Small machine shops and foundries want one machine that loads lathes and presses, stacks parts, grinds castings and lays adhesive. They need a six-axis industrial robot arm that is bolted to the floor inside a guard, next to machines that are already in place. Shifts are long, the air is dusty, and coolant splashes the tool end. Our existing cabinet supplies and controls the arm.

When power fails, the arm must hold its load wherever it stands, and it must know its position at restart without a homing run. If one of the first three axes overruns at full speed, the arm must be arrested without breaking its structure; parts that absorb the blow may be replaced afterwards. The user's tools need compressed air at the elbow. A fitter must be able to service the arm where it stands.

| Target or limit | Value |
|---|---|
| Payload and reach | 10 kg at 1.5 m, from the vertical axis to the tool face |
| Turn about the vertical axis | at least ±150°, at 140°/s |
| Shoulder and elbow speed | at least 130°/s |
| Speed of each wrist axis | at least 220°/s |
| Repeatability | 0.1 mm |
| Mass of the arm | 160 kg at most |
| Floor space of the base, mating plugs aside | 450 × 600 mm at most |
| Tool face | ISO 9409-1-40-4-M6 |
| Motor supply from the cabinet | 220 V, three-phase |
| Air for the tool | one 6 mm hose |
| Protection | IP50, wrist IP54 |
| Volume | 600 a year |
| Works cost without the cabinet | 6,000 euros |

**Design reasoning**

## What 10 kg at 1.5 m asks of each joint

I set the shoulder 166 mm ahead of the vertical axis, the upper arm at 655 mm, the forearm at 631 mm with a 160 mm rise at the elbow, and the tool face 106 mm beyond the wrist centre. Stretched out, this reaches 166 + 655 + √(160² + 631²) + 106 = 1,578 mm.

The shoulder (J2) is the hard case. The payload alone asks 98 N × 1.412 m = 138 N m. With the links' own weight I estimate 403 N m.

| Joint | Load | Rated torque available | Motor speed at the brief's rate |
|---|---|---|---|
| J1 | about 60 kg m², estimated | 4.8 × 109.5 × 0.8 = 420 N m | 2,550 rpm |
| J2 | about 403 N m | 412 N m, reducer's limit | 2,620 rpm |
| J3 | about 130 N m, estimated | 2.4 × 81 × 0.8 = 155 N m | 1,760 rpm |
| J4 | 98 × 0.106 = 10.4 N m | 0.64 × 75 × 0.7 = 33.6 N m | 2,750 rpm |
| J5 | 10.4 N m | 22 N m, reducer's limit | 3,670 rpm |
| J6 | none if the load is centred | 7.8 N m, reducer's limit | 2,930 rpm |

The wrist loads are the payload's alone, with its centre at the tool face. J6 lets that centre lie 7.8/98 = 80 mm to one side.

## Where the motors go

| Choice | Taken | Rejected, and why |
|---|---|---|
| J1 motor | on the turret, shaft down, 96 mm behind the axis | in line under the axis: it blocks the cable passage, and its 188 mm body does not fit under a deck that is 132 mm up |
| J3 motor | on the elbow axis | at the shoulder with a parallel link: saves 3.4 kg × 9.81 × 0.655 = 22 N m at J2, but adds rods and bearings |
| J5 and J6 motors | at the root of the fork, with belts | behind the elbow with nested shafts: two long shafts and their bearings must pass J4, whose turn then adds to both |
| Upper arm | one closed beam beside the shoulder | a fork on both sides: a second casting and a second row of bearings |

J1 to J3 get cycloidal reducers, whose main bearings carry the arm. The wrist gets strain wave reducers. J4's is a hollow unit with its own bearing. For J5 and J6 the cost aim favours bare component sets, for which we turn the housings.

J6 is driven across the J5 axis by a bevel pair, so its motor also turns with J5. The controller adds that turn.

## Backlash belongs before the reducer

J1 needs a gear pair to clear its hollow centre. The 22 and 74 teeth have 0.06 mm of play together. Placed before the 32.54:1 reducer, this becomes 0.06/74/32.54 × 1,578 = 0.04 mm at the tool. Placed after it, it would be 1.3 mm. The motor's seat is bored 0.4 mm over size, so that the fitter sets the mesh before tightening.

## Pieces at 600 a year

Sand casting suits hollow links at this volume. Die-casting tools for four large aluminium links would not pay back, and milling them from solid wastes most of the block. Castings get 1.2° of draft and 2 mm of stock on most machined faces.

| Pieces | Material | Process |
|---|---|---|
| Base | ductile iron | cored sand casting, milled |
| Turret, upper arm, elbow housing, forearm | aluminium A356 | cored sand casting, milled |
| Wrist head | aluminium 6061-T6 | milled from a block |
| Covers | ABS | injection moulding, walls of 3 mm, 2.5 at the wrist |
| J4 ring, wrist housings | aluminium 7075-T6 | turned |
| Wrist shafts, tool flange | 42CrMo4 | turned from tempered bar |
| J1 pinion; centre gear | 16MnCr5; 42CrMo4 | hobbed; pinion case-hardened |
| Motor plates; brackets | S235; S355 | laser-cut; brackets also bent |
| Stop pads and buffers | TPU | cut from sheet and tube |

The base is iron because it does not move and because it carries the J1 stop post. Its underside is relieved by 4 mm between the corners, so it stands on four pads.

The arm beam lies beside the plane of the load. The 34 kg beyond it, about 0.16 m to one side, twist it with 53 N m, so it is a closed box with walls of 8 to 9 mm.

## Catching an overrun

At J1's full 163°/s the arm carries ½ × 60 × 2.84² = 242 J, and the spinning motor and gears add to it. A lug on the turret meets a pad on the base's post at ±167°, beyond the ±165° working range. On J2 and J3, the buffered head of an M12 screw meets a steel block. Two 12 mm dowels carry that blow into the casting, and the block's screws only hold it down. J3's folding buffer meets its block at 85.8°, so the controller ends that range at 83°: at 85° only 0.8° would be left, where J1 has 2°.

All of these soft parts are small. The lug covers only the inner 10 mm of its pad. A hard J2 stop crushes the buffer and can dent the dowel holes. After a crash, pads and buffers are renewed and the seats inspected. J1's pad, squeezed flat with evenly rising force, would still peak at 2 × 242/0.006 = 81 kN, and its post yields at 75. All three axes need buffers with more travel, sized for the whole energy, which costs some of their range, and J1's lug must cover the whole face of its buffers.

## Cables that twist instead of bending

Through J1 the wires lie loose and greased between two clamps, 515 mm of cable apart: 165/0.515 = 320° per metre. Through J4 it is 180/0.44 = 409° per metre. Acetal liners keep them off steel and off the fast J4 input. A corrugated conduit takes the bundle and the air hose up the outside of the arm.

Every motor has a brake and a multi-turn encoder. J2's brake holds 15 × 121 = 1,815 N m at the joint. Two cells in the base keep the turn counts, and either one suffices while the other is changed.

## Building and servicing it

Assembly runs upward: J1 reducer and turret on the base, J1 motor, J2 drive, upper arm, then the elbow with its J3 and J4 drives, and the forearm with its wrist. Harnesses, wrist motors and belts follow, then covers and stops.

J1 grease is changed in place through a filler on the turret and a drain in the base. The connector plate comes off by 200 mm with everything plugged in. The wrist harness unplugs under the elbow hood; that also cuts J5 and J6 off from the cells, so both may have to be set to their zero marks again.

## Check against the brief

| Target | Verdict |
|---|---|
| 10 kg at 1.5 m | reach met: 1,578 mm; load to be tested, since J2's estimated 403 N m leaves only 9 of its 412; first work it out from weighed links, and enlarge the reducer if it passes 412 |
| Turn and J1 speed | met: ±165° for ±150°, 163°/s for 140; the longer buffers may take at most 15° a side |
| Shoulder, elbow speed | met: 148 and 223°/s for 130 |
| Wrist speed | met: 250, 270 and 337°/s for 220; the motors then run at 3,125 to 4,500 rpm, above their rated 3,000 but below their limit of 5,000, so torque there is to be tested |
| Repeatability 0.1 mm | to be tested |
| Mass 160 kg | met: estimated link masses add up to 138 kg; the specified 130 kg must be corrected once an arm is weighed |
| Floor space | met: 392 × 504 mm, within 450 × 600 |
| Tool face, supply, air | met: four M6 on a 40 mm circle, pilot 25 mm; 220 V three-phase motors; one 6 mm hose to the elbow |
| IP50, wrist IP54 | to be tested |
| Holding at power loss | met: the brakes hold 1,815 N m at J2 against 403, 324 at J3 against 130, 112 at J4 and 35 at J5 against 10.4, 28 at J6 against 7.8; J1 lifts nothing |
| Position at restart | met: each 4 Ah cell feeds the encoders' 0.2 mA for 20,000 h |
| Arrest of an overrun | not met: J1's post would yield; to be tested once the buffers and J1's lug are changed |
| In-place service | met for J1 grease, cells and wrist harness; access to all six drives and the arm harness must be worked out with the base bolted down, since J1's reducer is bolted from under the deck |
| Long shifts | not shown: reducer life and motor heat must be worked out for a full work cycle with grinding, and the twisted cables tested for life |
| 600 a year | the processes suit it; machining and assembly hours are still to be worked out |
| 6,000 euros | not costed; sand castings, component sets and laser-cut plates serve it, but all parts must be priced before release |

The weak spots are my own trades. J2 has 9 N m to spare, so a load centred more than about 90 mm beyond the tool face must be derated at full reach. The turret has no lifting point, so the folded arm is lifted in a sling round the elbow. It can slip or tip there, so the turret needs bosses for lifting eyes, set above the folded arm's centre of gravity, which has to be worked out.

The model that follows still has the short buffers, the short J1 lug and no lifting eyes. These changes hold up its release: once they are in, please order one arm to test the stops, and no more until they have held.

design.py (build123d, millimetres) builds the pieces and their assembly, and ends with product, the parts list, where each made piece names the folder of its shop programs. Its other words: bodies: what moves as one, the first standing still; joins: how the copies of a body hold; joints: a tree, each at 0 in the pose drawn; couples: gears, screws, belts and cables; order: each copy with the way it comes from, and how far; show: about six seconds of the product at work; stands: false if it is held, hung or bolted down; mounted: what a wall, door or bench holds; carries: the load of its use; yearly: how many are made in a year; spec: the ratings, loads, sizes and flows of such a product; drives: what moves each axis; tools: tool points with their payload; unit: two parts of one bought reducer or screw; harnesses: wires and cables with their ends, holds and runs, cut to length. Part 1 of 5:

FILE: design.py
"""Six-axis industrial arm for 10 kg at 1.5 m: cycloidal reducers in J1 to J3, belts and strain wave reducers in the wrist."""
import math
from bisect import bisect
from collections import namedtuple
from functools import cache
from itertools import accumulate

from build123d import *


# ---------------------------------------------------------------- axes
SHOULDER_OFFSET, SHOULDER_HEIGHT = 166, 496
ARM_LENGTH = 655
ELBOW_OFFSET = 160
FOREARM_LENGTH = 631
WRIST_LENGTH = 106
SHOULDER = (-SHOULDER_OFFSET, SHOULDER_HEIGHT)  # x, z of J2
AT_J2 = Pos(-SHOULDER_OFFSET, 0, SHOULDER_HEIGHT)
AT_J3 = AT_J2 * Pos(0, 0, ARM_LENGTH)
AT_J4 = AT_J3 * Pos(0, 0, ELBOW_OFFSET)
AT_J5 = AT_J4 * Pos(-FOREARM_LENGTH, 0, 0)

# ---------------------------------------------------------------- shop standards
STOCK = 2  # on cast faces that are machined
DRAFT = math.tan(math.radians(1.2))
FIT, LARGE_FIT = 0.03, 0.08  # play of a pilot in its seat, and of one that is over 100 across or has to line itself up
CLOSE_FIT = 0.01  # play of the H6/h5 pilots that centre a wave generator in its circular spline
SLIDE, CLAMP_GAP = 0.02, 0.15  # play of a bearing ring that is pushed on by hand; what clamps a ring stands so far off its own seat
PRESS, SMALL_PRESS, SEAL_PRESS = 0.02, 0.01, 0.2  # interference of a bearing ring, of one under 20 across, and of a shaft seal's rubber
CORD, GLAND_DEPTH, GLAND_WIDTH = 2, 1.6, 2.8  # O-rings are squeezed by a fifth
GLAND_LEAD, GLAND_CONE = 1.5, 30  # length and degrees of the cone that leads an O-ring into its bore
COVER_WALL = 3
PITCH = {3: 0.5, 4: 0.7, 5: 0.8, 6: 1, 8: 1.25, 10: 1.5, 12: 1.75, 14: 2}
CLEAR = {3: 3.4, 4: 4.5, 5: 5.5, 6: 6.6, 8: 9, 10: 11, 14: 15.5}
HEAD = {3: (5.5, 2.5), 4: (7, 3), 5: (8.5, 4), 6: (10, 5), 8: (13, 6), 10: (16, 8), 12: (18, 10), 14: (21, 12)}  # ISO 4762: head, key
CENTRE = ((0, 0),)
UP = (Align.CENTER, Align.CENTER, Align.MIN)


# ---------------------------------------------------------------- patterns and places
def polar(radius, degrees, about=(0, 0)):
    return about[0] + radius * math.cos(math.radians(degrees)), about[1] + radius * math.sin(math.radians(degrees))


def ring(circle, count, start=0, about=(0, 0)):
    return tuple(polar(circle / 2, start + 360 * k / count, about) for k in range(count))


def grid(us, vs):
    return tuple((u, v) for u in us for v in vs)


def about(centre, spots):
    return tuple((centre[0] + u, centre[1] + v) for u, v in spots)


def outward(side):
    """A side is "+X", "-Y" and so on, or a Plane."""
    return side.z_dir if isinstance(side, Plane) else Vector(*(int(side[0] + "1") * (axis == side[1]) for axis in "XYZ"))


def point(side, level, spot=(0, 0)):
    """level is the coordinate along the side's axis, spot the other two in their order."""
    if isinstance(side, Plane):
        return side.from_local_coords((*spot, level))
    k = "XYZ".index(side[-1])
    return Vector(*spot[:k], level, *spot[k:])


def seat(side, level, spot=(0, 0), toward=None):
    """The place of a part whose z looks to that side, and whose x looks toward the given way."""
    across = toward or (side.x_dir if isinstance(side, Plane) else (0, 1, 0) if side[1] == "X" else (1, 0, 0))
    return Plane(point(side, level, spot), x_dir=across, z_dir=outward(side)).location


def seats(side, level, spots, at=Pos()):
    return [at * seat(side, level, spot) for spot in spots]


def radial(about, degrees):
    """The side that looks away from a crosswise axis, so many degrees from +x toward +z; its spots are (y, along the rim)."""
    x, z = polar(1, degrees)
    return Plane((about[0], 0, about[1]), x_dir=(0, 1, 0), z_dir=(x, 0, z))


# ---------------------------------------------------------------- bodies that features are made of
def rod(side, start, end, d, spot=(0, 0), end_d=None):
    a, b = point(side, start, spot), point(side, end, spot)
    plane = Plane(a, z_dir=b - a)
    return Solid.make_cone(d / 2, end_d / 2, (b - a).length, plane) if end_d else Solid.make_cylinder(d / 2, (b - a).length, plane)


def boss(side, root, top, d, spot=(0, 0)):
    """A cast boss, d across at its top."""
    return rod(side, root, top, d + 3 * DRAFT * abs(top - root), spot, d)


def prism(side, start, end, outline):
    return Solid.extrude(Face(Wire.make_polygon([point(side, start, p) for p in outline])), point(side, end) - point(side, start))


def span(u0, u1, v0, v1):
    return (u0, v0), (u1, v0), (u1, v1), (u0, v1)


def rounded(side, level, outline, radius):
    face = Face(Wire.make_polygon([point(side, level, p) for p in outline]))
    return face.fillet_2d(radius, face.vertices()).outer_wire()


def block(side, root, top, u0, u1, v0, v1, radius, lean=DRAFT):
    """A cast pad with round corners, of that size at its root."""
    less = lean * abs(top - root)
    return Solid.make_loft([rounded(side, root, span(u0, u1, v0, v1), radius), rounded(side, top, span(u0 + less, u1 - less, v0 + less, v1 - less), radius)], True)


def slot(side, start, end, d, ends):
    a, b = (point(side, start, spot) for spot in ends)
    way = point(side, end) - point(side, start)
    with BuildSketch(Plane((a + b) / 2, x_dir=b - a, z_dir=way)) as outline:
        SlotCenterToCenter((b - a).length, d)
    return Solid.extrude(outline.sketch.face(), way)


def spun(profile):
    """A body of revolution about z, through points (radius, z)."""
    return Solid.revolve(Face(Wire.make_polygon([(r, 0, z) for r, z in profile])), 360, Axis.Z)


def oval_section(top, bottom, half_width, fullness, lean=0.0):
    """A superellipse between two points (x, z), half_width to each side; both halves lean in from y = 0."""
    top, bottom = point("Y", 0, top), point("Y", 0, bottom)
    middle, half, up = (top + bottom) / 2, (top - bottom).length / 2, (top - bottom).normalized()
    fine = []
    for k in range(361):
        c, s = polar(1, k / 2)
        r = (abs(c) ** fullness + abs(s) ** fullness) ** (-1 / fullness)
        fine.append(Vector(r * c * (half - lean * half_width * r * s), r * s * half_width))
    run = [0, *accumulate((b - a).length for a, b in zip(fine, fine[1:]))]
    marks = [(bisect(run, run[-1] * k / 16) - 1, run[-1] * k / 16) for k in range(1, 16)]
    spots = [fine[0], *(fine[i] + (fine[i + 1] - fine[i]) * ((s - run[i]) / (run[i + 1] - run[i])) for i, s in marks), fine[-1]]
    halves = []
    for across in (Vector(0, 1, 0), Vector(0, -1, 0)):
        ends = [(across * way - up * lean).normalized() * (run[-1] / 16) for way in (1, -1)]
        halves.append(Edge.make_spline([middle + up * p.X + across * p.Y for p in spots], ends, parameters=list(range(17)), scale=False))
    return Wire(halves)


# ---------------------------------------------------------------- machined features
# kind: face (a flat over an outline), bore (milled), seat (an H7 bore with a lead-in), drill, sink (countersunk), ream, pin (reamed blind), tap (blind), thread (tapped through),
#       flank (an upright face along x that runs out in a radius), gland (a bore with a cone for an O-ring), groove (turned into a shaft, down to d),
#       mark (a notch from one spot to another: each axis has one on both of its links, and they line up at its zero)
Cut = namedtuple("Cut", "name kind d side mouth floor spots pitch", defaults=(CENTRE, None))
LEAD_IN, RUN_OUT = 0.5, 3


def pitch_of(cut):
    return cut.pitch or PITCH[cut.d]


def removed(cut):
    """What one feature takes away."""
    if cut.kind == "face":
        return [prism(cut.side, cut.mouth, cut.floor, cut.spots)]
    if cut.kind == "flank":
        (x0, z0), _, (x1, z1), _ = cut.spots
        return [block("X", x0, x1, *sorted((cut.mouth, cut.floor)), z0, z1, RUN_OUT, 0)]
    if cut.kind == "groove":
        return [spun(span(cut.d / 2, cut.d, cut.mouth, cut.floor))]
    if cut.kind == "mark":
        return [slot(cut.side, cut.mouth, cut.floor, cut.d, cut.spots)]
    r, depth = cut.d / 2, abs(cut.mouth - cut.floor)
    wall = [(r, 0), (r, -depth)]
    if cut.kind == "seat":
        wall = [(r + LEAD_IN, 0), (r, -LEAD_IN), (r, -depth)]
    if cut.kind == "gland":
        wall = [(r + GLAND_LEAD * math.tan(math.radians(GLAND_CONE)), 0), (r, -GLAND_LEAD), (r, -depth)]
    if cut.kind == "sink":
        wall = [(2 * r, 0), (r, -r), (r, -depth)]
    if cut.kind == "pin":
        wall += [(r - 0.1, -depth), (r - 0.1, -depth - 1)]
    if cut.kind == "tap":
        wall += [(r - pitch_of(cut) / 2, -depth), (r - pitch_of(cut) / 2, -depth - 2 * pitch_of(cut))]
    tool = spun([(0, 0), *wall, (0, wall[-1][1])])
    return [place * tool for place in seats(cut.side, cut.mouth, cut.spots)]


def grease_port(name, side, face, end, spot):
    """The thread of an M10 x 1 plug, and the passage behind it."""
    return Cut(name, "tap", 10, side, face, face + math.copysign(10, end - face), (spot,), 1), Cut(f"{name} passage", "drill", 6, side, face, end, (spot,))


def earth_thread(side, face, *spots):
    """Each earth wire has an M5 screw of its own, on a bare machined face."""
    return Cut("earth screws", "tap", 5, side, face, face - 10 * int(side[0] + "1"), spots)


def machine(cuts):
    """Cuts the features into the part that is being built."""
    for kinds in (("face", "flank"), ("bore", "gland", "groove"), ("seat",), ("mark", "sink", "ream", "pin", "tap", "thread"), ("drill",)):
        tools = [tool for cut in cuts if cut.kind in kinds for tool in removed(cut)]
        if tools:
            add(tools, mode=Mode.SUBTRACT)


def threads(cuts):
    """The tapped holes of a bought unit, as the product lists them."""
    return [{"male": False, "d": c.d, "pitch": pitch_of(c), "from": list(point(c.side, c.mouth, s)), "to": list(point(c.side, c.floor, s))}
            for c in cuts if c.kind in ("tap", "thread") for s in c.spots]


# A turned piece runs up z from start; outside and inside are steps (diameter, z at which it ends); a nose is a cone at the top (its tip's diameter, length).
Turned = namedtuple("Turned", "start outside inside cuts edge nose", defaults=((), (), 0.3, None))


def contour(piece, inner=False):
    """Points (radius, z) along the outside or the bore, with the outer corners chamfered, and a ramp up to each bearing's seat."""
    steps, way = (piece.inside or ((0, piece.outside[-1][1]),), -1) if inner else (piece.outside, 1)
    points, z = [], piece.start
    for k, (d, end) in enumerate(steps):
        r, c = d / 2, piece.edge
        before, after = (way * (d - steps[n][0]) if 0 <= n < len(steps) else d for n in (k - 1, k + 1))
        points += [(r - way * c, z), (r, z + c)] if before > 2 * c else [(r, z + (-c < before < 0))]
        points += [(r, end - c), (r - way * c, end)] if after > 2 * c else [(r, end - (-c < after < 0))]
        z = end
    if piece.nose and not inner:
        points[-2:] = (r, z - piece.nose[1]), (piece.nose[0] / 2, z)
    return points


def turned(piece):
    with BuildPart() as part:
        with BuildSketch(Plane.XZ):
            Polygon(*contour(piece), *contour(piece, inner=True)[::-1], align=None)
        revolve(axis=Axis.Z)
        machine(piece.cuts)
    return part.part


# ---------------------------------------------------------------- sizes of the bought drives
# AC servo motors: the flange's face lies on z = 0 and the shaft points up. Sockets: mouth of the power one, of the encoder one, and their way out.
Servo = namedtuple("Servo", "frame flange pilot pilot_height circle screw shaft reach stator brake encoder power signal out")
SERVO_130 = Servo(130, 12, 110, 5, 145, 8, 22, 55, 112, 36, 40, (56, -22, -168), (42, 36, -168), (1, 0, 0))
SERVO_80 = Servo(80, 8, 70, 3, 90, 5, 19, 35, 82, 30, 28, (52, 11, -96), (47, -10, -84), (0, 0, 1))
SERVO_60 = Servo(60, 8, 50, 3, 70, 4, 14, 30, 58, 30, 24, (36, -14, -80), (36, -14, -100), (0, 1, 0))
SERVO_40 = Servo(40, 5, 30, 2.5, 46, 3, 8, 25, 50, 26, 22, (25, 4, -62), (25, 4, -80), (0, 1, 0))
SHAFT_KEY = (6, 6, 20)  # DIN 6885 A
KEY_SINK, KEY_FROM_END = 3.5, 13

# Cycloidal reducers of J2 and J3: the case's flange seats on z = 0, the output face looks up; grease passes the openings of the two cranks.
Cycloid = namedtuple("Cycloid", "flange thick bolts screw spigot below above output face rows arm_screw sleeve stem crank opening")
RV40 = Cycloid(190, 24, ring(175, 16, 11.25), 8, 160, 22, 39, 135, 52, grid((-38.5, 38.5), (-27, 0, 27)), 14, 35, 26, 39, 24)
RV20 = Cycloid(145, 20, ring(134, 16, 11.25), 6, 122, 16, 35, 105, 47, grid((-26, 26), (-17, 0, 17)), 10, 30, 20, 27, 18)

# Hollow cycloidal reducer of J1, in the robot's own heights
DECK = 150
RV50_CARRIER, RV50_BODY, RV50_FLANGE, RV50_BORE = 150, 182, 222, 72
RV50_FLANGE_Z, TURRET_SEAT, RV50_TOP = 190, 212, 224
RV50_CARRIER_BOLTS, RV50_CASE_BOLTS = ring(120, 9, 20), ring(204, 8, 22.5)
J1_MODULE, J1_PINION_TEETH, J1_WHEEL_TEETH = 2, 22, 74
J1_MOTOR = (J1_MODULE * (J1_PINION_TEETH + J1_WHEEL_TEETH) / 2, 0)
J1_MOTOR_Z, J1_WHEEL_Z, J1_BEARING_Z, J1_SEAL_Z = 296, 242, 265, 276
J1_WHEEL_BOLTS = ring(82, 6)
J1_SLEEVE_D, J1_SLEEVE_SEAT, J1_SLEEVE_BOLTS, RV50_FACE_RING = 50, 52, ring(68, 3), 102
RV50_CRANKS, RV50_OPENING, RV50_OPENING_Z = ring(88, 2), 24, 178  # grease passes the cranks into the bore
MESH_PLAY = 0.4  # the J1 motor is shifted in its seat to set the backlash

# Hollow strain wave unit of J4, size 25: its flange seats on z = 0, the output looks up.
Hollow = namedtuple("Hollow", "flange thick bolts body depth output face output_bolts shaft bore hub hub_end input_bolts")
J4_UNIT = Hollow(115, 9, ring(102, 12, 15), 90, 27.5, 76, 21, ring(57, 12, 15), 35, 29, 42, -33.5, ring(35.5, 6))


def motor_bolts(servo, about=(0, 0), turn=0):
    return ring(servo.circle, 4, 45 + turn, about)


def belt_centres(teeth, small, large):
    """The distance between two pulleys of a 3 mm belt."""
    free = 3 * (teeth - (small + large) / 2)
    return (free + math.sqrt(free ** 2 - 2 * (3 * (large - small) / math.pi) ** 2)) / 4


Belt = namedtuple("Belt", "teeth driver driven width")
J4_BELT, J5_BELT, J6_BELT = Belt(78, 32, 48, 9), Belt(145, 24, 30, 6), Belt(100, 24, 24, 6)
J4_CENTRES, J5_CENTRES, J6_CENTRES = (belt_centres(*belt[:3]) for belt in (J4_BELT, J5_BELT, J6_BELT))

# ================================================================ base
FOOT_HALF, FOOT_CORNER, FOOT_PAD, FOOT_WAIST, FOOT_THICK = 196, 146, 110, 168, 20
FOOT_RELIEF = 4  # the base stands on its four corners only
FLOOR_BOLTS = grid((-171, 171), (-131, 131)) + grid((-131, 131), (-171, 171))
FLOOR_DOWELS = grid((-148, 148), (-148, 148))
CONE_FOOT, CONE_NECK, CONE_HEIGHT, BASE_TOP, BASE_WALL = 161, 139, 150, 206, 10
DECK_UNDER = 132
BOX_END, BOX_HALF, BOX_TOP, BOX_WALL, BOX_EDGE = 284, 104, 186, 7, 8
PLATE_SCREWS = grid((-93, 93), (29, 177))
# The post of the J1 stop is ductile iron with no sharp step, and bears 75 kN before it yields; its polyurethane pads are renewed after a crash.
STOP_X, STOP_HALF, STOP_TOP, STOP_SIDE, STOP_PAD = 167, 17, 240, 36, 6
STOP_PAD_AT, STOP_PAD_HOLES = (STOP_X, STOP_TOP - STOP_SIDE / 2), grid((0,), (-7.5, 7.5))
STOP_SCREWS = about(STOP_PAD_AT, STOP_PAD_HOLES)
BOX_SIDE = Plane((207, BOX_HALF - DRAFT * 84, FOOT_THICK + 84), x_dir=(-1, 0, 0), z_dir=(0, 1, DRAFT))
RATING_PLATE, RATING_SCREWS = (86, 74), grid((-38, 38), (-32, 32))
BASE_BRACKET_X = 112
BRACKET_HOLE, BRACKET_PITCH = 16, 7  # from the web, and to each side
BASE_BRACKET_SCREWS = grid((BASE_BRACKET_X - BRACKET_HOLE,), (-BRACKET_PITCH, BRACKET_PITCH))
BASE_EARTH = (98, -36)
# Old J1 grease gathers in a sump under the reducer, and leaves through the deck by a flush plug in the far side
DRAIN_SUMP, DRAIN_Z, DRAIN_PLUG_Y = (8, 40), 141, 139
J1_DRAIN = (DRAIN_SUMP[0], DRAIN_Z)
# A sheet in a recess of the foot keeps dust from the cables and the board
BOTTOM_COVER_D, BOTTOM_SHEET, BOTTOM_SEAT, BOTTOM_SCREWS = 326, 1.5, 8, ring(314, 8, 22.5)
BASE_CUTS = (
    Cut("foot", "face", 0, "-Z", -STOCK - 1, 0, span(-240, 240, -240, 240)),
    Cut("floor bolts", "drill", 17.5, "-Z", 0, FOOT_THICK + 1, FLOOR_BOLTS),
    Cut("floor dowels", "ream", 10, "-Z", 0, FOOT_THICK + 1, FLOOR_DOWELS),
    Cut("cover recess", "bore", BOTTOM_COVER_D + 1, "-Z", 0, BOTTOM_SEAT),
    Cut("cover screws", "tap", 4, "-Z", BOTTOM_SEAT, BOTTOM_SEAT + 8, BOTTOM_SCREWS),
    Cut("underside of the deck", "bore", 228, "-Z", DECK_UNDER - STOCK - 1, DECK_UNDER),
    Cut("gland of the sleeve", "gland", J1_SLEEVE_SEAT + 2 * GLAND_DEPTH, "-Z", DECK_UNDER, DECK_UNDER + GLAND_LEAD + GLAND_WIDTH),
    Cut("sleeve screws", "tap", 4, "-Z", DECK_UNDER, DECK_UNDER + 9, J1_SLEEVE_BOLTS),
    Cut("bracket screws", "tap", 4, "-Z", DECK_UNDER, DECK_UNDER + 10, BASE_BRACKET_SCREWS),
    earth_thread("-Z", DECK_UNDER, BASE_EARTH),
    Cut("deck", "bore", 176, "+Z", DECK + 7, DECK + 4),
    Cut("carrier seat", "seat", RV50_CARRIER, "+Z", DECK + 4, DECK),
    Cut("sleeve seat", "seat", J1_SLEEVE_SEAT, "+Z", DECK, DECK_UNDER - 1),
    Cut("carrier bolts", "drill", CLEAR[10], "+Z", DECK, DECK_UNDER - 1, RV50_CARRIER_BOLTS),
    Cut("drain sump", "bore", 18, "+Z", DECK, DRAIN_Z - 4.5, (DRAIN_SUMP,)),
    Cut("J1 grease drain", "tap", 10, "+Y", DRAIN_PLUG_Y + 3, DRAIN_PLUG_Y - 11, (J1_DRAIN,), 1),
    Cut("drain passage", "drill", 8.5, "+Y", DRAIN_PLUG_Y - 11, DRAIN_SUMP[1] + 7, (J1_DRAIN,)),
    Cut("J1 zero mark", "mark", 3, "+Z", BASE_TOP, BASE_TOP - 6, ((-145, 0), (-152, 0))),
    Cut("rim of the box", "face", 0, "+X", BOX_END + 7, BOX_END, span(-145, 145, -20, 225)),
    Cut("plate screws", "tap", 5, "+X", BOX_END, BOX_END - 11, PLATE_SCREWS),
    *(Cut("stop face", "flank", 0, side, way * (STOP_HALF + 8), way * STOP_HALF, span(148, 196, 198, 250)) for side, way in (("-Y", -1), ("+Y", 1))),
    Cut("stop screws", "thread", 6, "-Y", -STOP_HALF, STOP_HALF, STOP_SCREWS),
    Cut("rating plate screws", "thread", 3, BOX_SIDE, 0, -BOX_WALL - 1, RATING_SCREWS),
)


def foot_outline(z, inset):
    edges = []
    half, corner, waist = FOOT_HALF - inset, FOOT_CORNER - inset / 2, FOOT_WAIST - inset
    for turn in (0, 90, 180, 270):
        a, b, c, d, e, f = (Vector(x, y, z).rotate(Axis.Z, turn) for x, y in
                            ((half, -corner), (half, -FOOT_PAD), (waist, 0), (half, FOOT_PAD), (half, corner), (corner, half)))
        edges += [Edge.make_line(a, b), Edge.make_three_point_arc(b, c, d), Edge.make_line(d, e), Edge.make_line(e, f)]
    return Wire(edges)


@cache
def base_skin():
    with BuildPart() as box:
        with BuildSketch(Plane.XY.offset(FOOT_THICK)):
            Polygon(*span(60, BOX_END + 6, -BOX_HALF, BOX_HALF), align=None)
        extrude(amount=BOX_TOP - FOOT_THICK, taper=math.degrees(math.atan(DRAFT)))
        fillet(box.edges().group_by(Axis.Z)[-1].filter_by(Axis.X), BOX_EDGE)
    with BuildPart() as base:
        with BuildSketch(Plane.XZ) as cone:
            Polygon((0, FOOT_THICK), (CONE_FOOT + 5, FOOT_THICK), (CONE_FOOT, FOOT_THICK + 4), (CONE_NECK, CONE_HEIGHT), (CONE_NECK - 1.2, BASE_TOP), (0, BASE_TOP), align=None)
            fillet(cone.vertices().sort_by(Axis.X)[-2], 8)
        revolve(axis=Axis.Z)
        loft([Face(foot_outline(-STOCK, 0.5)), Face(foot_outline(FOOT_THICK, 0))], ruled=True)
        for x, y in ((FOOT_PAD - 1, 2 * FOOT_HALF), (2 * FOOT_HALF, FOOT_PAD - 1)):
            add(block("Z", -STOCK - 1, FOOT_RELIEF, -x, x, -y, y, 3, 0.1), mode=Mode.SUBTRACT)
        add(box.part)
        fillet([edge for edge in base.edges(Select.NEW) if edge.center().Z > FOOT_THICK + 10], 5)
        add(block("Z", BOX_TOP - 2, STOP_TOP, STOP_X - STOP_SIDE / 2, STOP_X + STOP_SIDE / 2, -STOP_HALF - 3, STOP_HALF + 3, 3))  # post of the J1 stop
        fillet(base.edges(Select.NEW), 4)
        add(block("Z", 184, BASE_TOP - 1, -149, -132, -9, 9, 2))  # lug for the zero mark
    return base.part


@cache
def base_room():
    """The hollow under the deck, the box, and the well of the J1 reducer."""
    inner, neck = BOX_HALF - BOX_WALL, CONE_NECK - BASE_WALL
    with BuildPart() as room:
        add(block("Z", FOOT_THICK + BOX_WALL, BOX_TOP - BOX_WALL, 70, BOX_END + 20, -inner, inner, 4))
        add(rod("Z", 0, BASE_TOP, 2 * CONE_FOOT + 4, end_d=2 * CONE_NECK - 6), mode=Mode.SUBTRACT)
        add([block("X", BOX_END + 30, BOX_END - 24, y - 9, y + 9, z - 9, z + 9, 5, 0) for y, z in PLATE_SCREWS], mode=Mode.SUBTRACT)
        add(block("Z", BOX_TOP, BOX_TOP - 20, 110, STOP_X + 20, -40, 40, 6), mode=Mode.SUBTRACT)  # the roof is thick under the J1 stop
        add(block("X", 60, 180, -80, 80, FOOT_THICK + BOX_WALL + 3, DECK_UNDER - 8, 15, 0))
        add(spun([(0, -10), (CONE_FOOT - BASE_WALL, -10), (CONE_FOOT - BASE_WALL, FOOT_THICK), (neck + 3, DECK_UNDER), (neck - 3, DECK_UNDER + 6), (118, DECK_UNDER + 6),
                  (110, DECK_UNDER - STOCK), (22, DECK_UNDER - STOCK), (22, DECK + STOCK), (70, DECK + STOCK), (72, DECK + 6), (84, DECK + 6), (92, DECK - 1),
                  (neck - 5, DECK - 1), (neck, DECK + 4), (neck, BASE_TOP + 10), (0, BASE_TOP + 10)]))
        for top in (DECK_UNDER - STOCK + 0.5, DECK + 3):  # rib round the drain passage
            add(block("Z", DRAIN_Z, top, J1_DRAIN[0] - 11, J1_DRAIN[0] + 11, 78, CONE_FOOT, 3, 0.15), mode=Mode.SUBTRACT)
    return room.part


@cache
def make_base():
    with BuildPart() as base:
        add(base_skin())
        add(base_room(), mode=Mode.SUBTRACT)
        machine(BASE_CUTS)
    return base.part


# ================================================================ turret
SKIRT_R, SKIRT_Z, DISC_R, DISC_Z, DISC_TOP = 146, 209, 153, 255, 270
COLLAR_R, COLLAR_TOP = 116, 292
J1_STOP, J1_LUG_R, J1_LUG_TOP = 167, 160, 345  # degrees at which a flank of the lug lies flat on its pad
PINION_WELL, PINION_WELL_Z = 58, RV50_TOP + 4
BARREL_R, BARREL_NEAR, BARREL_FAR = 104, -114, 108
LOBE_R, LOBE_DROP, LOBE_SLOPE, LOBE_BLEND = 45, 115, 52, 14
LOBE = (BARREL_R - LOBE_R, -LOBE_DROP)
TURRET_HALF, TURRET_TAIL_HALF, TURRET_TAIL, TURRET_WALL = 100, 85, 197, 9
RIM_FRONT, RIM_HIGH, RIM_LOW = -61, (-40, 536), (156, 340)  # the hood's seat: a land, a slope of 45 degrees, a land
RIM_SLOPE = Plane(point("Y", 0, RIM_LOW), x_dir=(1, 0, -1), z_dir=(1, 0, 1))
HOOD_SCREWS_HIGH, HOOD_SCREWS_LOW = grid((-49,), (-89, 89)), grid((184,), (-72, 72))
NECK_ROWS = ((260, -148), (294, -150), (347, -167), (388, -198), (440, -244))  # z, x of the front
NECK_HALF = 82
TAIL_FLARE = ((146, 262), (151, 271), (166, 282), (196, 297), (230, 335))  # radius, z
POST, POST_TOP = (53, -131), 379  # for the user's hose guide; it is no lifting point: the folded robot hangs in a sling round its elbow barrel
CONDUIT_AT, CONDUIT_FACE = (-8, 340), 116
CONDUIT_SCREWS = ring(78, 4, 45)
J2_MOTOR_Y, J2_WALL_Y, J2_MOTOR_TURN = 10, 32, -63
SHOULDER_SCREWS = ((0, 97), (-97, 0), (97, 0), (0, -99))
# Hard stops of J2 and J3: past each end of the range, a polyurethane buffer on the head of an M12 screw meets the nose of a steel block.
# Two hardened dowels take the blow from the block into the casting, and the screws only hold it down.
SHOULDER_STOPS = [radial(SHOULDER, angle) for angle in (55, 207)]
SHOULDER_STOP_R, SHOULDER_STOP_Y, BLOCK_PITCH, BLOCK_PAD = 112, 75, 9, 13
BLOCK_TAIL, BLOCK_NOSE, BLOCK_DOWEL, DOWEL_PITCH, DOWEL_SINK = 32, 39, (12, 24), 22, 14
J2_MARK = ((BARREL_R - 2, 0), (BARREL_R + 3, 0))
TURRET_BRACKET_X, TURRET_BRACKET_Y, TURRET_EARTH = -10, 24, (12, -50)
BRACKET_BOSS = (TURRET_BRACKET_X, TURRET_BRACKET_Y + BRACKET_HOLE)
TURRET_BRACKET_SCREWS = about(BRACKET_BOSS, grid((-BRACKET_PITCH, BRACKET_PITCH), (0,)))
J1_FILLER, J1_FILLER_X = (-20, 263), 148  # y, z; it feeds the spur gears, and old grease leaves through the reducer and the base's deck
J1_VENT, J2_GREASE = (-16, -54), (-SHOULDER_OFFSET, 66)


def block_screws(y):
    return grid((y - BLOCK_PITCH, y + BLOCK_PITCH), (0,))


def block_dowels(y):
    return grid((y - DOWEL_PITCH, y + DOWEL_PITCH), (0,))


def stop_cuts(sides, radius, y):
    return [cut for side in sides for cut in (Cut("stop block seat", "face", 0, side, radius + 3, radius, span(y - BLOCK_TAIL - 12, y + BLOCK_TAIL + 12, -BLOCK_PAD - 0.5, BLOCK_PAD + 0.5)),
                                              Cut("stop block screws", "tap", 8, side, radius, radius - 13.5, block_screws(y)),
                                              Cut("stop block dowels", "pin", BLOCK_DOWEL[0] - PRESS, side, radius, radius - DOWEL_SINK, block_dowels(y)))]


def stop_pads(sides, root, radius, y):
    return [block(side, root, radius + STOCK, y - BLOCK_TAIL - 0.5, y + BLOCK_TAIL + 0.5, -BLOCK_PAD, BLOCK_PAD, 3) for side in sides]


TURRET_CUTS = (
    Cut("face for the J1 reducer", "bore", 236, "-Z", TURRET_SEAT - 3, TURRET_SEAT),
    Cut("J1 reducer seat", "seat", RV50_BODY, "-Z", TURRET_SEAT, RV50_TOP + 2),
    Cut("roof of the gear room", "bore", 104, "-Z", J1_BEARING_Z - 4, J1_BEARING_Z - 1),
    Cut("centre gear bearing", "seat", 78 + SLIDE, "-Z", J1_BEARING_Z - 1, J1_BEARING_Z + 10.3),
    Cut("sleeve seal", "seat", 72, "-Z", J1_BEARING_Z + 10.3, J1_SEAL_Z + 8),
    Cut("J1 case bolts", "tap", 10, "-Z", TURRET_SEAT, TURRET_SEAT + 21, RV50_CASE_BOLTS),
    Cut("J1 zero mark", "mark", 3, "-Z", SKIRT_Z - 1, SKIRT_Z + 3, ((-SKIRT_R - 3, 0), (-J1_LUG_R - 3, 0))),
    Cut("upper land", "face", 0, "+Z", RIM_HIGH[1] + 24, RIM_HIGH[1], span(RIM_FRONT, RIM_HIGH[0] + 12, -118, 118)),
    Cut("lower land", "face", 0, "+Z", RIM_LOW[1] + 5, RIM_LOW[1], span(RIM_LOW[0], TURRET_TAIL + 12, -104, 104)),
    Cut("J1 motor face", "bore", 132, "+Z", J1_MOTOR_Z + 3, J1_MOTOR_Z, (J1_MOTOR,)),
    Cut("J1 motor feet", "bore", 24, "+Z", J1_MOTOR_Z + 3, J1_MOTOR_Z, motor_bolts(SERVO_130, J1_MOTOR)),
    Cut("bracket face", "bore", 46, "+Z", J1_MOTOR_Z + 3, J1_MOTOR_Z, (BRACKET_BOSS,)),
    Cut("J1 plug face", "bore", 26, "+Z", J1_MOTOR_Z + 3, J1_MOTOR_Z, (J1_VENT,)),
    Cut("earth face", "bore", 22, "+Z", J1_MOTOR_Z + 3, J1_MOTOR_Z, (TURRET_EARTH,)),
    earth_thread("+Z", J1_MOTOR_Z, TURRET_EARTH),
    Cut("gland of the J1 motor", "bore", SERVO_130.pilot + 2 * GLAND_WIDTH, "+Z", J1_MOTOR_Z, J1_MOTOR_Z - GLAND_DEPTH, (J1_MOTOR,)),
    Cut("J1 motor pilot", "seat", SERVO_130.pilot + MESH_PLAY, "+Z", J1_MOTOR_Z - GLAND_DEPTH, J1_MOTOR_Z - 6, (J1_MOTOR,)),
    Cut("sleeve passage", "bore", 54, "+Z", J1_MOTOR_Z, J1_SEAL_Z + 7),
    Cut("J1 motor screws", "tap", 8, "+Z", J1_MOTOR_Z, J1_MOTOR_Z - 13.5, motor_bolts(SERVO_130, J1_MOTOR)),
    Cut("bracket screws", "tap", 4, "+Z", J1_MOTOR_Z, J1_MOTOR_Z - 10, TURRET_BRACKET_SCREWS),
    Cut("J1 vent", "thread", 10, "+Z", J1_MOTOR_Z, J1_BEARING_Z + 4, (J1_VENT,), 1),
    Cut("J1 filler face", "bore", 15, "+X", J1_FILLER_X + 8, J1_FILLER_X, (J1_FILLER,)),
    *grease_port("J1 filler", "+X", J1_FILLER_X, J1_MOTOR[0] + 16, J1_FILLER),
    Cut("upper hood screws", "tap", 5, "+Z", RIM_HIGH[1], RIM_HIGH[1] - 11, HOOD_SCREWS_HIGH),
    Cut("lower hood screws", "tap", 5, "+Z", RIM_LOW[1], RIM_LOW[1] - 11, HOOD_SCREWS_LOW),
    Cut("thread in the post", "tap", 10, "+Z", POST_TOP, POST_TOP - 20, (POST,)),
    Cut("J2 plug face", "bore", 16, "+Z", SHOULDER_HEIGHT + BARREL_R + 2, SHOULDER_HEIGHT + BARREL_R - 2, (J2_GREASE,)),
    Cut("J2 grease port", "thread", 10, "+Z", SHOULDER_HEIGHT + BARREL_R - 2, SHOULDER_HEIGHT + 84, (J2_GREASE,), 1),
    Cut("cover face", "face", 0, "-Y", BARREL_NEAR - 3, BARREL_NEAR, span(-290, -56, 315, 620)),
    Cut("J2 motor face", "bore", 168, "-Y", J2_MOTOR_Y - 3, J2_MOTOR_Y, (SHOULDER,)),
    Cut("J2 motor pilot", "seat", SERVO_130.pilot, "-Y", J2_MOTOR_Y, J2_MOTOR_Y + 6, (SHOULDER,)),
    Cut("J2 motor screws", "tap", 8, "-Y", J2_MOTOR_Y, J2_MOTOR_Y + 15, motor_bolts(SERVO_130, SHOULDER, J2_MOTOR_TURN)),
    Cut("cover screws", "tap", 5, "-Y", BARREL_NEAR, BARREL_NEAR + 11, about(SHOULDER, SHOULDER_SCREWS)),
    Cut("face for the J2 reducer", "bore", 220, "+Y", BARREL_FAR + 3, BARREL_FAR, (SHOULDER,)),
    Cut("J2 reducer seat", "seat", RV40.spigot, "+Y", BARREL_FAR, BARREL_FAR - RV40.below - 2, (SHOULDER,)),
    Cut("J2 seal face", "bore", 66, "+Y", J2_WALL_Y + 3, J2_WALL_Y, (SHOULDER,)),
    Cut("J2 motor seal", "seat", 52, "+Y", J2_WALL_Y, J2_WALL_Y - 8, (SHOULDER,)),
    Cut("J2 case bolts", "tap", 8, "+Y", BARREL_FAR, BARREL_FAR - 18, about(SHOULDER, RV40.bolts)),
    Cut("J2 zero mark", "mark", 3, "+Y", BARREL_FAR, BARREL_FAR - 4, about(SHOULDER, J2_MARK)),
    Cut("conduit face", "bore", 100, "+Y", CONDUIT_FACE + 3, CONDUIT_FACE, (CONDUIT_AT,)),
    Cut("conduit seat", "seat", 56, "+Y", CONDUIT_FACE, CONDUIT_FACE - 5, (CONDUIT_AT,)),
    Cut("conduit screws", "tap", 5, "+Y", CONDUIT_FACE, CONDUIT_FACE - 12, about(CONDUIT_AT, CONDUIT_SCREWS)),
    Cut("sloping rim", "face", 0, RIM_SLOPE, 4, 0, span(-284, 0, -118, 118)),
    *stop_cuts(SHOULDER_STOPS, SHOULDER_STOP_R, SHOULDER_STOP_Y),
)


def shoulder_outline(inset, place):
    """The barrel with the lobe that takes the J2 motor's plugs."""
    big, small, blend = BARREL_R - inset, LOBE_R - inset, LOBE_BLEND + inset
    lobe, flank = LOBE, 270 - LOBE_SLOPE
    normal = polar(1, flank)
    reach = lobe[0] * normal[0] + lobe[1] * normal[1] + LOBE_R + LOBE_BLEND
    meet = flank + math.degrees(math.acos(reach / (BARREL_R + LOBE_BLEND)))
    hollow = polar(BARREL_R + LOBE_BLEND, meet)
    arc = lambda r, a, b, centre: Edge.make_three_point_arc(*(polar(r, t, centre) for t in (a, (a + b) / 2, b)))
    return place * Face(Wire([arc(big, 0, meet, (0, 0)), arc(-blend, meet, flank, hollow), Edge.make_line(polar(-blend, flank, hollow), polar(small, flank, lobe)),
                              arc(small, flank, 360, lobe), Edge.make_line(polar(small, 0, lobe), (big, 0))]))


def turret_plan(inset, front):
    """The side walls, seen from above."""
    half, tail_half, tail = TURRET_HALF - inset, TURRET_TAIL_HALF - inset, TURRET_TAIL - inset
    taper = (half - tail_half) / (RIM_LOW[0] - RIM_HIGH[0])
    wide, narrow = half + taper * (RIM_HIGH[0] - front), tail_half - taper * (tail - RIM_LOW[0])
    with BuildSketch(Plane.XY.offset(DISC_Z)) as plan:
        Polygon((front, -wide), (tail, -narrow), (tail, narrow), (front, wide), align=None)
        fillet(plan.vertices().group_by(Axis.X)[-1], 26 - inset)
    return plan.sketch


def turret_flare(rise):
    """The tail grows out of the disc as a cone about J1."""
    return spun([(0, DISC_Z), *((r, z + rise) for r, z in TAIL_FLARE), (TAIL_FLARE[-1][0], 700), (0, 700)]).rotate(Axis.Z, 180)


def neck(inset):
    half = NECK_HALF - inset
    outline = lambda x: ((x - 1, 0), (x - 1 + DRAFT * half, -half), (40, -half), (40, half), (x - 1 + DRAFT * half, half))
    return Solid.make_loft([rounded("Z", z, outline(x + 1.3 * inset), 61 - inset) for z, x in NECK_ROWS])


def stop_lug():
    """The lug of the J1 stop runs on up the neck as a rib."""
    along, across = polar(1, 180 - J1_STOP)
    flank = [(-r, (r * across - STOP_HALF - STOP_PAD) / along) for r in (SKIRT_R - 6, J1_LUG_R - 0.3)]
    return prism("Z", SKIRT_Z, J1_LUG_TOP, (*flank, (-J1_LUG_R, 0), *((x, -y) for x, y in flank[::-1])))


@cache
def turret_skin():
    with BuildPart() as walls:
        with BuildSketch(Plane.XZ):
            Polygon((-112, DISC_Z + 6), (TURRET_TAIL + 2, DISC_Z + 6), (TURRET_TAIL + 2, RIM_LOW[1] + STOCK), (RIM_LOW[0] + 1, RIM_LOW[1] + STOCK),
                    (RIM_HIGH[0] + 1, RIM_HIGH[1] + STOCK), (RIM_FRONT + STOCK, RIM_HIGH[1] + STOCK), (RIM_FRONT + STOCK, 553), (-112, 583), align=None)
        extrude(amount=BARREL_FAR, both=True)
        throat = Face(Wire.make_polygon([point("Y", 0, spot) for spot in ((-66.5, DISC_Z), (-66.5, 398), (-126.5, 448), (-126.5, DISC_Z))]))
        for way in (-1, 1):
            add(Solid.extrude(throat, (3, way * 120, 2)), mode=Mode.SUBTRACT)
        extrude(turret_plan(0, -120), amount=350, mode=Mode.INTERSECT)
        add(turret_flare(0), mode=Mode.INTERSECT)
        for way in (-1, 1):  # sunk triangles under the rim
            add(Solid.make_loft([rounded("Y", way * 102, ((-36, 470), (-36, 314), (120, 314)), 4), rounded("Y", way * 93, ((-30, 455), (-30, 320), (105, 320)), 3)], True), mode=Mode.SUBTRACT)
    with BuildPart() as post:
        add(block("Y", -70, POST[1], POST[0] - 12.5, POST[0] + 12.5, DISC_Z + 8, POST_TOP + 6, 2))
        add(rod("Z", DISC_Z + 8, POST_TOP + 6, 22, POST))
        split(bisect_by=Plane((0, POST[1] + 6, POST_TOP), z_dir=(0, -DRAFT, 1)), keep=Keep.BOTTOM)
    with BuildPart() as collar:  # it shows through both side walls
        with BuildSketch(Plane.XZ) as section:
            Polygon((0, DISC_TOP), (COLLAR_R + 8, DISC_TOP), (COLLAR_R, DISC_TOP + 2), (COLLAR_R, COLLAR_TOP), (0, COLLAR_TOP + 4.5), align=None)
            fillet(section.vertices().group_by(Axis.X)[1], 3)
        revolve(axis=Axis.Z)
        split(bisect_by=Plane.YZ.offset(-63))
    with BuildPart() as turret:
        with BuildSketch(Plane.XZ) as disc:
            Polygon((0, SKIRT_Z), (SKIRT_R, SKIRT_Z), (SKIRT_R, DISC_Z), (DISC_R, DISC_Z + 1), (DISC_R, DISC_TOP), (0, DISC_TOP + 6), align=None)
            fillet(disc.vertices().group_by(Axis.X)[-1], 3)
        revolve(axis=Axis.Z)
        add(walls.part)
        add(collar.part)
        add(neck(0))
        add(rod("Y", 0, BARREL_FAR + STOCK, 2 * BARREL_R + 4.4, SHOULDER, 2 * BARREL_R))
        loft([shoulder_outline(-2.2, seat("-Y", 0, SHOULDER)), shoulder_outline(0, seat("-Y", BARREL_NEAR - STOCK, SHOULDER))], ruled=True)
        add(block("Y", -70, -109, -66, 32, DISC_Z + 8, 382, 4) - rod("Y", -69, -110, 124, about(SHOULDER, (LOBE,))[0], 128))  # pad for valves, cut back round the lobe
        add(post.part)
        add(boss("Y", 70, CONDUIT_FACE + STOCK, 94, CONDUIT_AT))
        add(block("Y", 70, CONDUIT_FACE - 3, CONDUIT_AT[0] - 46, CONDUIT_AT[0] + 46, DISC_Z + 8, CONDUIT_AT[1], 3))
        add(stop_lug())
        add(stop_pads(SHOULDER_STOPS, 98, SHOULDER_STOP_R, SHOULDER_STOP_Y))
    return turret.part


@cache
def turret_rooms():
    """The motor room, the room of the J1 gears, and the grease room of J2."""
    with BuildPart() as motors:
        with BuildSketch(Plane.XZ):
            Polygon((-54, 282), (TURRET_TAIL, 282), (TURRET_TAIL, 560), (-50, 560), (-50, 526), (-100, 526), (-100, 445), (-54, 405), align=None)
        extrude(amount=84, both=True)
        extrude(turret_plan(TURRET_WALL, -120), amount=350, mode=Mode.INTERSECT)
        add(turret_flare(10), mode=Mode.INTERSECT)
        add(neck(TURRET_WALL).split(Plane.XY.offset(282)))
        add(rod("Y", J2_MOTOR_Y - STOCK, 120, 2 * BARREL_R, SHOULDER), mode=Mode.SUBTRACT)
        extrude(shoulder_outline(TURRET_WALL, seat("-Y", J2_MOTOR_Y - STOCK, SHOULDER)), amount=130, dir=(0, -1, 0))
        add([rod("Y", -130, BARREL_NEAR + 24, 11, spot) for spot in about(SHOULDER, SHOULDER_SCREWS)], mode=Mode.SUBTRACT)
        add([rod("Z", 512, 570, 22, spot) for spot in HOOD_SCREWS_HIGH] + [rod("Z", 316, 570, 11, spot) for spot in HOOD_SCREWS_LOW], mode=Mode.SUBTRACT)
        add([rod("Z", 270, J1_MOTOR_Z + STOCK, d, spot) for d, spot in ((128, J1_MOTOR), (40, BRACKET_BOSS), (22, J1_VENT), (16, TURRET_EARTH))] + [rod("Z", 270, J1_MOTOR_Z - 3, 92)], mode=Mode.SUBTRACT)
        add([rod("Z", 270, J1_MOTOR_Z + STOCK, 18, spot) for spot in motor_bolts(SERVO_130, J1_MOTOR)], mode=Mode.SUBTRACT)
        add(rod("Y", 60, CONDUIT_FACE + 10, 48, CONDUIT_AT))
    with BuildPart() as gears:
        add(spun([(0, 195), (137, 195), (137, 252), (133, 257), (119, 257), (114, 252), (114, TURRET_SEAT - STOCK), (88, TURRET_SEAT - STOCK), (88, 258), (78, 260), (72, 270),
                  (51, 270), (48, J1_BEARING_Z - 3), (33, J1_BEARING_Z - 3), (33, J1_SEAL_Z + 5), (24, J1_SEAL_Z + 5), (24, 305), (0, 305)]))
        half = PINION_WELL / 2 + TURRET_WALL  # a bridge across the skirt's hollow closes the well of the pinion
        add(prism("Z", PINION_WELL_Z - TURRET_WALL, DISC_TOP, span(J1_MOTOR[0], SKIRT_R, -half, half)), mode=Mode.SUBTRACT)
        add(rod("Z", PINION_WELL_Z, 305, PINION_WELL, J1_MOTOR))
    grease = seat("+Y", 0, SHOULDER) * spun([(0, 0), (21, 0), (21, J2_WALL_Y + STOCK), (30, J2_WALL_Y + STOCK), (36, J2_WALL_Y - 4), (58, J2_WALL_Y - 4), (64, J2_WALL_Y), (86, J2_WALL_Y),
                                             (92, J2_WALL_Y + 6), (92, 72), (77, 86), (77, 120), (0, 120)])
    return motors.part, gears.part, grease


@cache
def make_turret():
    with BuildPart() as turret:
        add(turret_skin())
        for room in turret_rooms():
            add(room, mode=Mode.SUBTRACT)
        machine(TURRET_CUTS)
    return turret.part


# ================================================================ upper arm, about J2
ARM_ROOT_Y, ARM_HEAD_Y, ARM_INNER_Y, ARM_PARTING = 110, 70, 116, 126
ARM_HEAD_R = 84
ELBOW = (0, ARM_LENGTH)
ARM_FRONT = ((-79, 98), (-62, 171), (-50, 264), (-45, 365), (-47, 454), (-54, 523), (-63, 575))  # x, z
ARM_OUTER = ((205, -110), (198, 250), (166, 745))  # y, z of the crowned outer face
ARM_RIB_X = 24
ARM_SPINE, ARM_SPINE_R = ((200.3, 150), (197.7, 335), (183, 520)), 22  # y, z along the crest of the rib on the outer face
ELBOW_FAR = 68
J2_FACE, J3_FACE = BARREL_FAR + RV40.face, ELBOW_FAR + RV20.face
ARM_WEB, ARM_WALL = 20, 8
HOLDER_X, HOLDER_PITCH = 12, 27
HOLDERS = ((140, 205), (528, 186))  # z, y of the bosses for the conduit holders
ARM_BLANKS = ((114, 201), (556, 179))  # z, y of the blanking screws
ELBOW_STOPS = [radial(ELBOW, angle) for angle in (-13, 193)]
ELBOW_STOP_R, ELBOW_STOP_Y = 93, 112
J3_MARK = ((2 - ARM_HEAD_R, 0), (-3 - ARM_HEAD_R, 0))

LUG_R, LUG_ANGLE, LUG_THICK = 124, 298.5, 34
LUG_FLANK = ((80, 36), (LUG_R + 15, 11))  # from J2, half width
J2_STRIKER, J2_STRIKER_Y = polar(LUG_R, LUG_ANGLE), ARM_INNER_Y + 1.5
STRIKER, BUFFER_D = 12, 36  # thread of a striker screw, and the buffer on its head
ARM_PLUGS = ((J2_FACE + ARM_WEB, (0, -RV40.crank)), (J3_FACE + ARM_WEB, (0, ARM_LENGTH - RV20.crank)))


def holder_screws(z):
    return grid((HOLDER_X - HOLDER_PITCH, HOLDER_X + HOLDER_PITCH), (z,))


ARM_CUTS = (
    Cut("rim at J2", "bore", 214, "-Y", ARM_ROOT_Y - 3, ARM_ROOT_Y),
    Cut("room for the J2 case", "bore", RV40.flange + 4, "-Y", ARM_ROOT_Y, BARREL_FAR + RV40.thick + 11),
    Cut("step at J2", "bore", RV40.spigot + 4, "-Y", BARREL_FAR + RV40.thick + 11, J2_FACE - 10),
    Cut("J2 output seat", "seat", RV40.output, "-Y", J2_FACE - 10, J2_FACE),
    Cut("J2 output bolts", "drill", CLEAR[14], "-Y", J2_FACE, J2_FACE + ARM_WEB + 3, RV40.rows),
    Cut("striker face", "bore", BUFFER_D + 2, "-Y", ARM_INNER_Y - 1, J2_STRIKER_Y, (J2_STRIKER,)),
    Cut("striker", "thread", STRIKER, "-Y", J2_STRIKER_Y, ARM_INNER_Y + LUG_THICK, (J2_STRIKER,)),
    Cut("J2 zero mark", "mark", 3, "-Y", ARM_ROOT_Y, ARM_ROOT_Y + 4, J2_MARK),
    Cut("J3 zero mark", "mark", 3, "-Y", ARM_HEAD_Y, ARM_HEAD_Y + 4, about(ELBOW, J3_MARK)),
    Cut("rim at J3", "bore", 174, "-Y", ARM_HEAD_Y - 3, ARM_HEAD_Y, (ELBOW,)),
    Cut("room for the J3 case", "bore", RV20.flange + 4, "-Y", ARM_HEAD_Y, ELBOW_FAR + RV20.thick + 9, (ELBOW,)),
    Cut("step at J3", "bore", RV20.spigot + 4, "-Y", ELBOW_FAR + RV20.thick + 9, J3_FACE - 9, (ELBOW,)),
    Cut("J3 output seat", "seat", RV20.output, "-Y", J3_FACE - 9, J3_FACE, (ELBOW,)),
    Cut("J3 output bolts", "drill", CLEAR[10], "-Y", J3_FACE, J3_FACE + ARM_WEB + 3, about(ELBOW, RV20.rows)),
    Cut("bolt face at J2", "bore", 124, "+Y", J2_FACE + ARM_WEB + 3, J2_FACE + ARM_WEB),
    Cut("bolt face at J3", "bore", 88, "+Y", J3_FACE + ARM_WEB + 3, J3_FACE + ARM_WEB, (ELBOW,)),
    *(Cut("grease port", "thread", 10, "+Y", y, y - ARM_WEB, (spot,), 1) for y, spot in ARM_PLUGS),
    *(Cut("holder bosses", "bore", 30, "+Y", y + 3, y, holder_screws(z)) for z, y in HOLDERS),
    *(Cut("holder screws", "tap", 6, "+Y", y, y - 12, holder_screws(z)) for z, y in HOLDERS),
    *(Cut("spot faces", "bore", 12, "+Y", y + 5, y, holder_screws(z)) for z, y in ARM_BLANKS),
    *(Cut("blanking screws", "tap", 5, "+Y", y, y - 10, holder_screws(z)) for z, y in ARM_BLANKS),
    *stop_cuts(ELBOW_STOPS, ELBOW_STOP_R, ELBOW_STOP_Y),
)


def arm_outline(y, inset):
    root, head = BARREL_R + 0.5 - inset, ARM_HEAD_R + 1.5 - inset
    with BuildSketch(Plane.XZ.offset(-y)) as outline:
        with BuildLine():
            ThreePointArc(polar(root, 160), (0, -root), polar(root, 2))
            Line(polar(root, 2), polar(head, 2, ELBOW))
            ThreePointArc(polar(head, 2, ELBOW), polar(head, 90, ELBOW), polar(head, 200, ELBOW))
            Spline(polar(root, 160), *((x + inset, z) for x, z in ARM_FRONT), polar(head, 200, ELBOW), tangents=(polar(1, 70), polar(1, 110)))
        make_face()
    return outline.sketch.face()


def arm_crown(inset):
    """All that lies inside the outer face."""
    with BuildPart() as crown:
        with BuildSketch(Plane.YZ):
            with BuildLine():
                arc = ThreePointArc(*((y - inset, z) for y, z in ARM_OUTER))
                Polyline(arc @ 1, (0, ARM_OUTER[-1][1]), (0, ARM_OUTER[0][1]), arc @ 0)
            make_face()
        extrude(amount=130, both=True)
    return crown.part


def teardrop(y, z, radius, tail, tail_radius):
    slope = math.degrees(math.asin((radius - tail_radius) / tail))
    way = math.copysign(90, tail)
    big = [point("Y", y, polar(radius, a, (0, z))) for a in (180 - slope, -way, slope)]
    small = [point("Y", y, polar(tail_radius, a, (0, z + tail))) for a in (slope, way, 180 - slope)]
    return Wire([Edge.make_three_point_arc(*big), Edge.make_line(big[2], small[0]), Edge.make_three_point_arc(*small), Edge.make_line(small[2], big[0])])


@cache
def arm_recesses():
    """The two pockets for the output bolts."""
    return [Solid.make_loft([teardrop(y, z, r, tail, tip), teardrop(y + 60, z, r + 6, tail, tip + 6)], True)
            for y, z, r, tail, tip in ((J2_FACE + ARM_WEB + STOCK, 0, 80, 62, 38), (J3_FACE + ARM_WEB + STOCK, ARM_LENGTH, 60, -58, 28))]


def striker_lug():
    """It flares into the rim, with draft to both sides of the parting."""
    side = Plane((0, 0, 0), x_dir=point("Y", 0, J2_STRIKER), z_dir=(0, 1, 0))
    outline = lambda less: [(r - less, way * (half - less)) for way in (-1, 1) for r, half in LUG_FLANK[::-way]]
    return Solid.make_loft([rounded(side, y, outline(DRAFT * abs(y - ARM_PARTING)), 13) for y in (ARM_INNER_Y, ARM_PARTING, ARM_INNER_Y + LUG_THICK)], True)


@cache
def arm_skin():
    with BuildPart() as panels:  # sunk between the edge ribs and the middle rib
        loft([arm_outline(ARM_INNER_Y - 1, 9), arm_outline(ARM_INNER_Y + 5, 15)], ruled=True)
        add([rod("Y", ARM_INNER_Y - 2, ARM_INNER_Y + 6, 2 * r + 6, spot, 2 * r + 22) for r, spot in ((BARREL_R, (0, 0)), (ARM_HEAD_R, ELBOW))], mode=Mode.SUBTRACT)
        add(prism("Z", 0, ARM_LENGTH, about((ARM_RIB_X, ARM_INNER_Y), ((-5, -2), (5, -2), (11, 6), (-11, 6)))), mode=Mode.SUBTRACT)
    with BuildPart() as arm:
        loft([arm_outline(ARM_PARTING, 0), arm_outline(210, 1.8)], ruled=True)
        add(arm_crown(0), mode=Mode.INTERSECT)
        fillet(arm.faces().filter_by(GeomType.CYLINDER).sort_by(SortBy.AREA)[-1].edges(), 9)
        spine = Edge.make_three_point_arc(*((HOLDER_X, y - ARM_SPINE_R, z) for y, z in ARM_SPINE))
        with BuildSketch(Plane(spine @ 0, x_dir=(1, 0, 0), z_dir=spine % 0)):
            Circle(ARM_SPINE_R)
        sweep(path=spine)
        loft([arm_outline(ARM_INNER_Y, 3), arm_outline(ARM_INNER_Y + 3, 0.2), arm_outline(ARM_PARTING, 0)], ruled=True)
        add(panels.part, mode=Mode.SUBTRACT)
        add(rod("Y", ARM_INNER_Y + 5, ARM_ROOT_Y - STOCK, 2 * BARREL_R, end_d=2 * BARREL_R - 0.6))
        add(rod("Y", ARM_INNER_Y + 5, ARM_HEAD_Y - STOCK, 2 * ARM_HEAD_R + 2, ELBOW, 2 * ARM_HEAD_R - 0.2))
        add(arm_recesses(), mode=Mode.SUBTRACT)
        add([boss("Y", y - 12, y + STOCK, 24, spot) for z, y in HOLDERS for spot in holder_screws(z)])
        add(stop_pads(ELBOW_STOPS, 78, ELBOW_STOP_R, ELBOW_STOP_Y))
        add(striker_lug())
    return arm.part


@cache
def arm_room():
    """The hollow of the beam, which opens into both pockets."""
    with BuildPart() as room:
        extrude(arm_outline(ARM_INNER_Y + 5 + ARM_WALL, ARM_WALL + 1), amount=80, dir=(0, 1, 0))
        add(arm_crown(ARM_WALL), mode=Mode.INTERSECT)
        add(prism("X", -130, 130, ((120, 112), (150, 112), (172, 86), (215, 86), (215, 584), (120, 584))), mode=Mode.INTERSECT)
        add([rod("Y", y - 20, y + 5, 17, spot) for z, y in HOLDERS + ARM_BLANKS for spot in holder_screws(z)], mode=Mode.SUBTRACT)
    return room.part


@cache
def make_upper_arm():
    with BuildPart() as arm:
        add(arm_skin())
        add(arm_room(), mode=Mode.SUBTRACT)
        machine(ARM_CUTS)
    return arm.part


# ================================================================ elbow housing, about J3
ELBOW_R, ELBOW_NEAR, ELBOW_WALL, ELBOW_BLEND = 80, -100, 7, 30
ELBOW_FLANK, FLANK_LEAN = 72, math.tan(math.radians(6))  # half width at the height of J4
RELIEF_R = 120  # the far side stands back for the J3 stop blocks
NOSE_X, NOSE_R = -129, 60
J4_AXIS = (0, ELBOW_OFFSET)  # y, z
J4_SEAT_X, BULKHEAD_X, J4_PLATE_X = -126, -100, -63
HOOD_TOP, HOOD_BOTTOM, HOOD_HALF, HOOD_FULLNESS = (-11, 255), (158, 69), 77, 2.8
HOOD_RIM = Plane((point("Y", 0, HOOD_TOP) + point("Y", 0, HOOD_BOTTOM)) / 2, x_dir=point("Y", 0, HOOD_BOTTOM) - point("Y", 0, HOOD_TOP),
                 z_dir=(HOOD_TOP[1] - HOOD_BOTTOM[1], 0, HOOD_BOTTOM[0] - HOOD_TOP[0]))
ELBOW_HOOD_SCREWS = grid((-104,), (-39, 39)) + grid((76,), (-60, 60))
ELBOW_ROWS = (  # top (x, z), bottom (x, z), half width, fullness
    ((NOSE_X - STOCK, ELBOW_OFFSET + NOSE_R), (NOSE_X - STOCK, ELBOW_OFFSET - NOSE_R), NOSE_R, 2),
    ((-112, 225), (-110, 88), 68, 2.15), ((-91, 231.5), (-85, 65), 73.5, 2.3), ((-68, 239), (-38, 47), 76, 2.45), ((-47, 245), (30, 44), 77, 2.6), ((-28, 250.5), (98, 51), 77, 2.7),
    ((HOOD_TOP[0] + 1.5, HOOD_TOP[1] + 1.3), (HOOD_BOTTOM[0] + 1.5, HOOD_BOTTOM[1] + 1.3), HOOD_HALF, HOOD_FULLNESS))
ELBOW_BOSSES = ((-79, 242), (-26, 258))  # x, z of the pairs on top
AIR_OUTLET, ELBOW_GLAND = (-79, 161), (28, 156)
UNION_FACE, GLAND_FACE = 1.5 - ELBOW_FLANK, ELBOW_FLANK + 4
J4_PLATE_SCREWS = grid((-42, 42), (112, 128))
J3_MOTOR_Y, J3_WALL_Y = 16, 34
REAR_PAD_X, REAR_PAD_HALF, REAR_PAD_HOLES, J3_GREASE = 86, 22, grid((-20, 30), (-15, 15)), (40, 0)  # the forked pad behind the barrel
J3_PLUG_X = REAR_PAD_X - 3.5
# The folded arm meets its buffer at -85.8 degrees, before the wrist can reach the turret.
J3_STRIKER, J3_STRIKER_Y, STRIKER_BOSS, STRIKER_THREAD = polar(104, 91), ELBOW_FAR + 3, 25, 17
ELBOW_EARTHS = grid((48,), (7, -7))  # beside the J3 motor
ELBOW_COVER_SCREWS = ring(143, 4, 45)
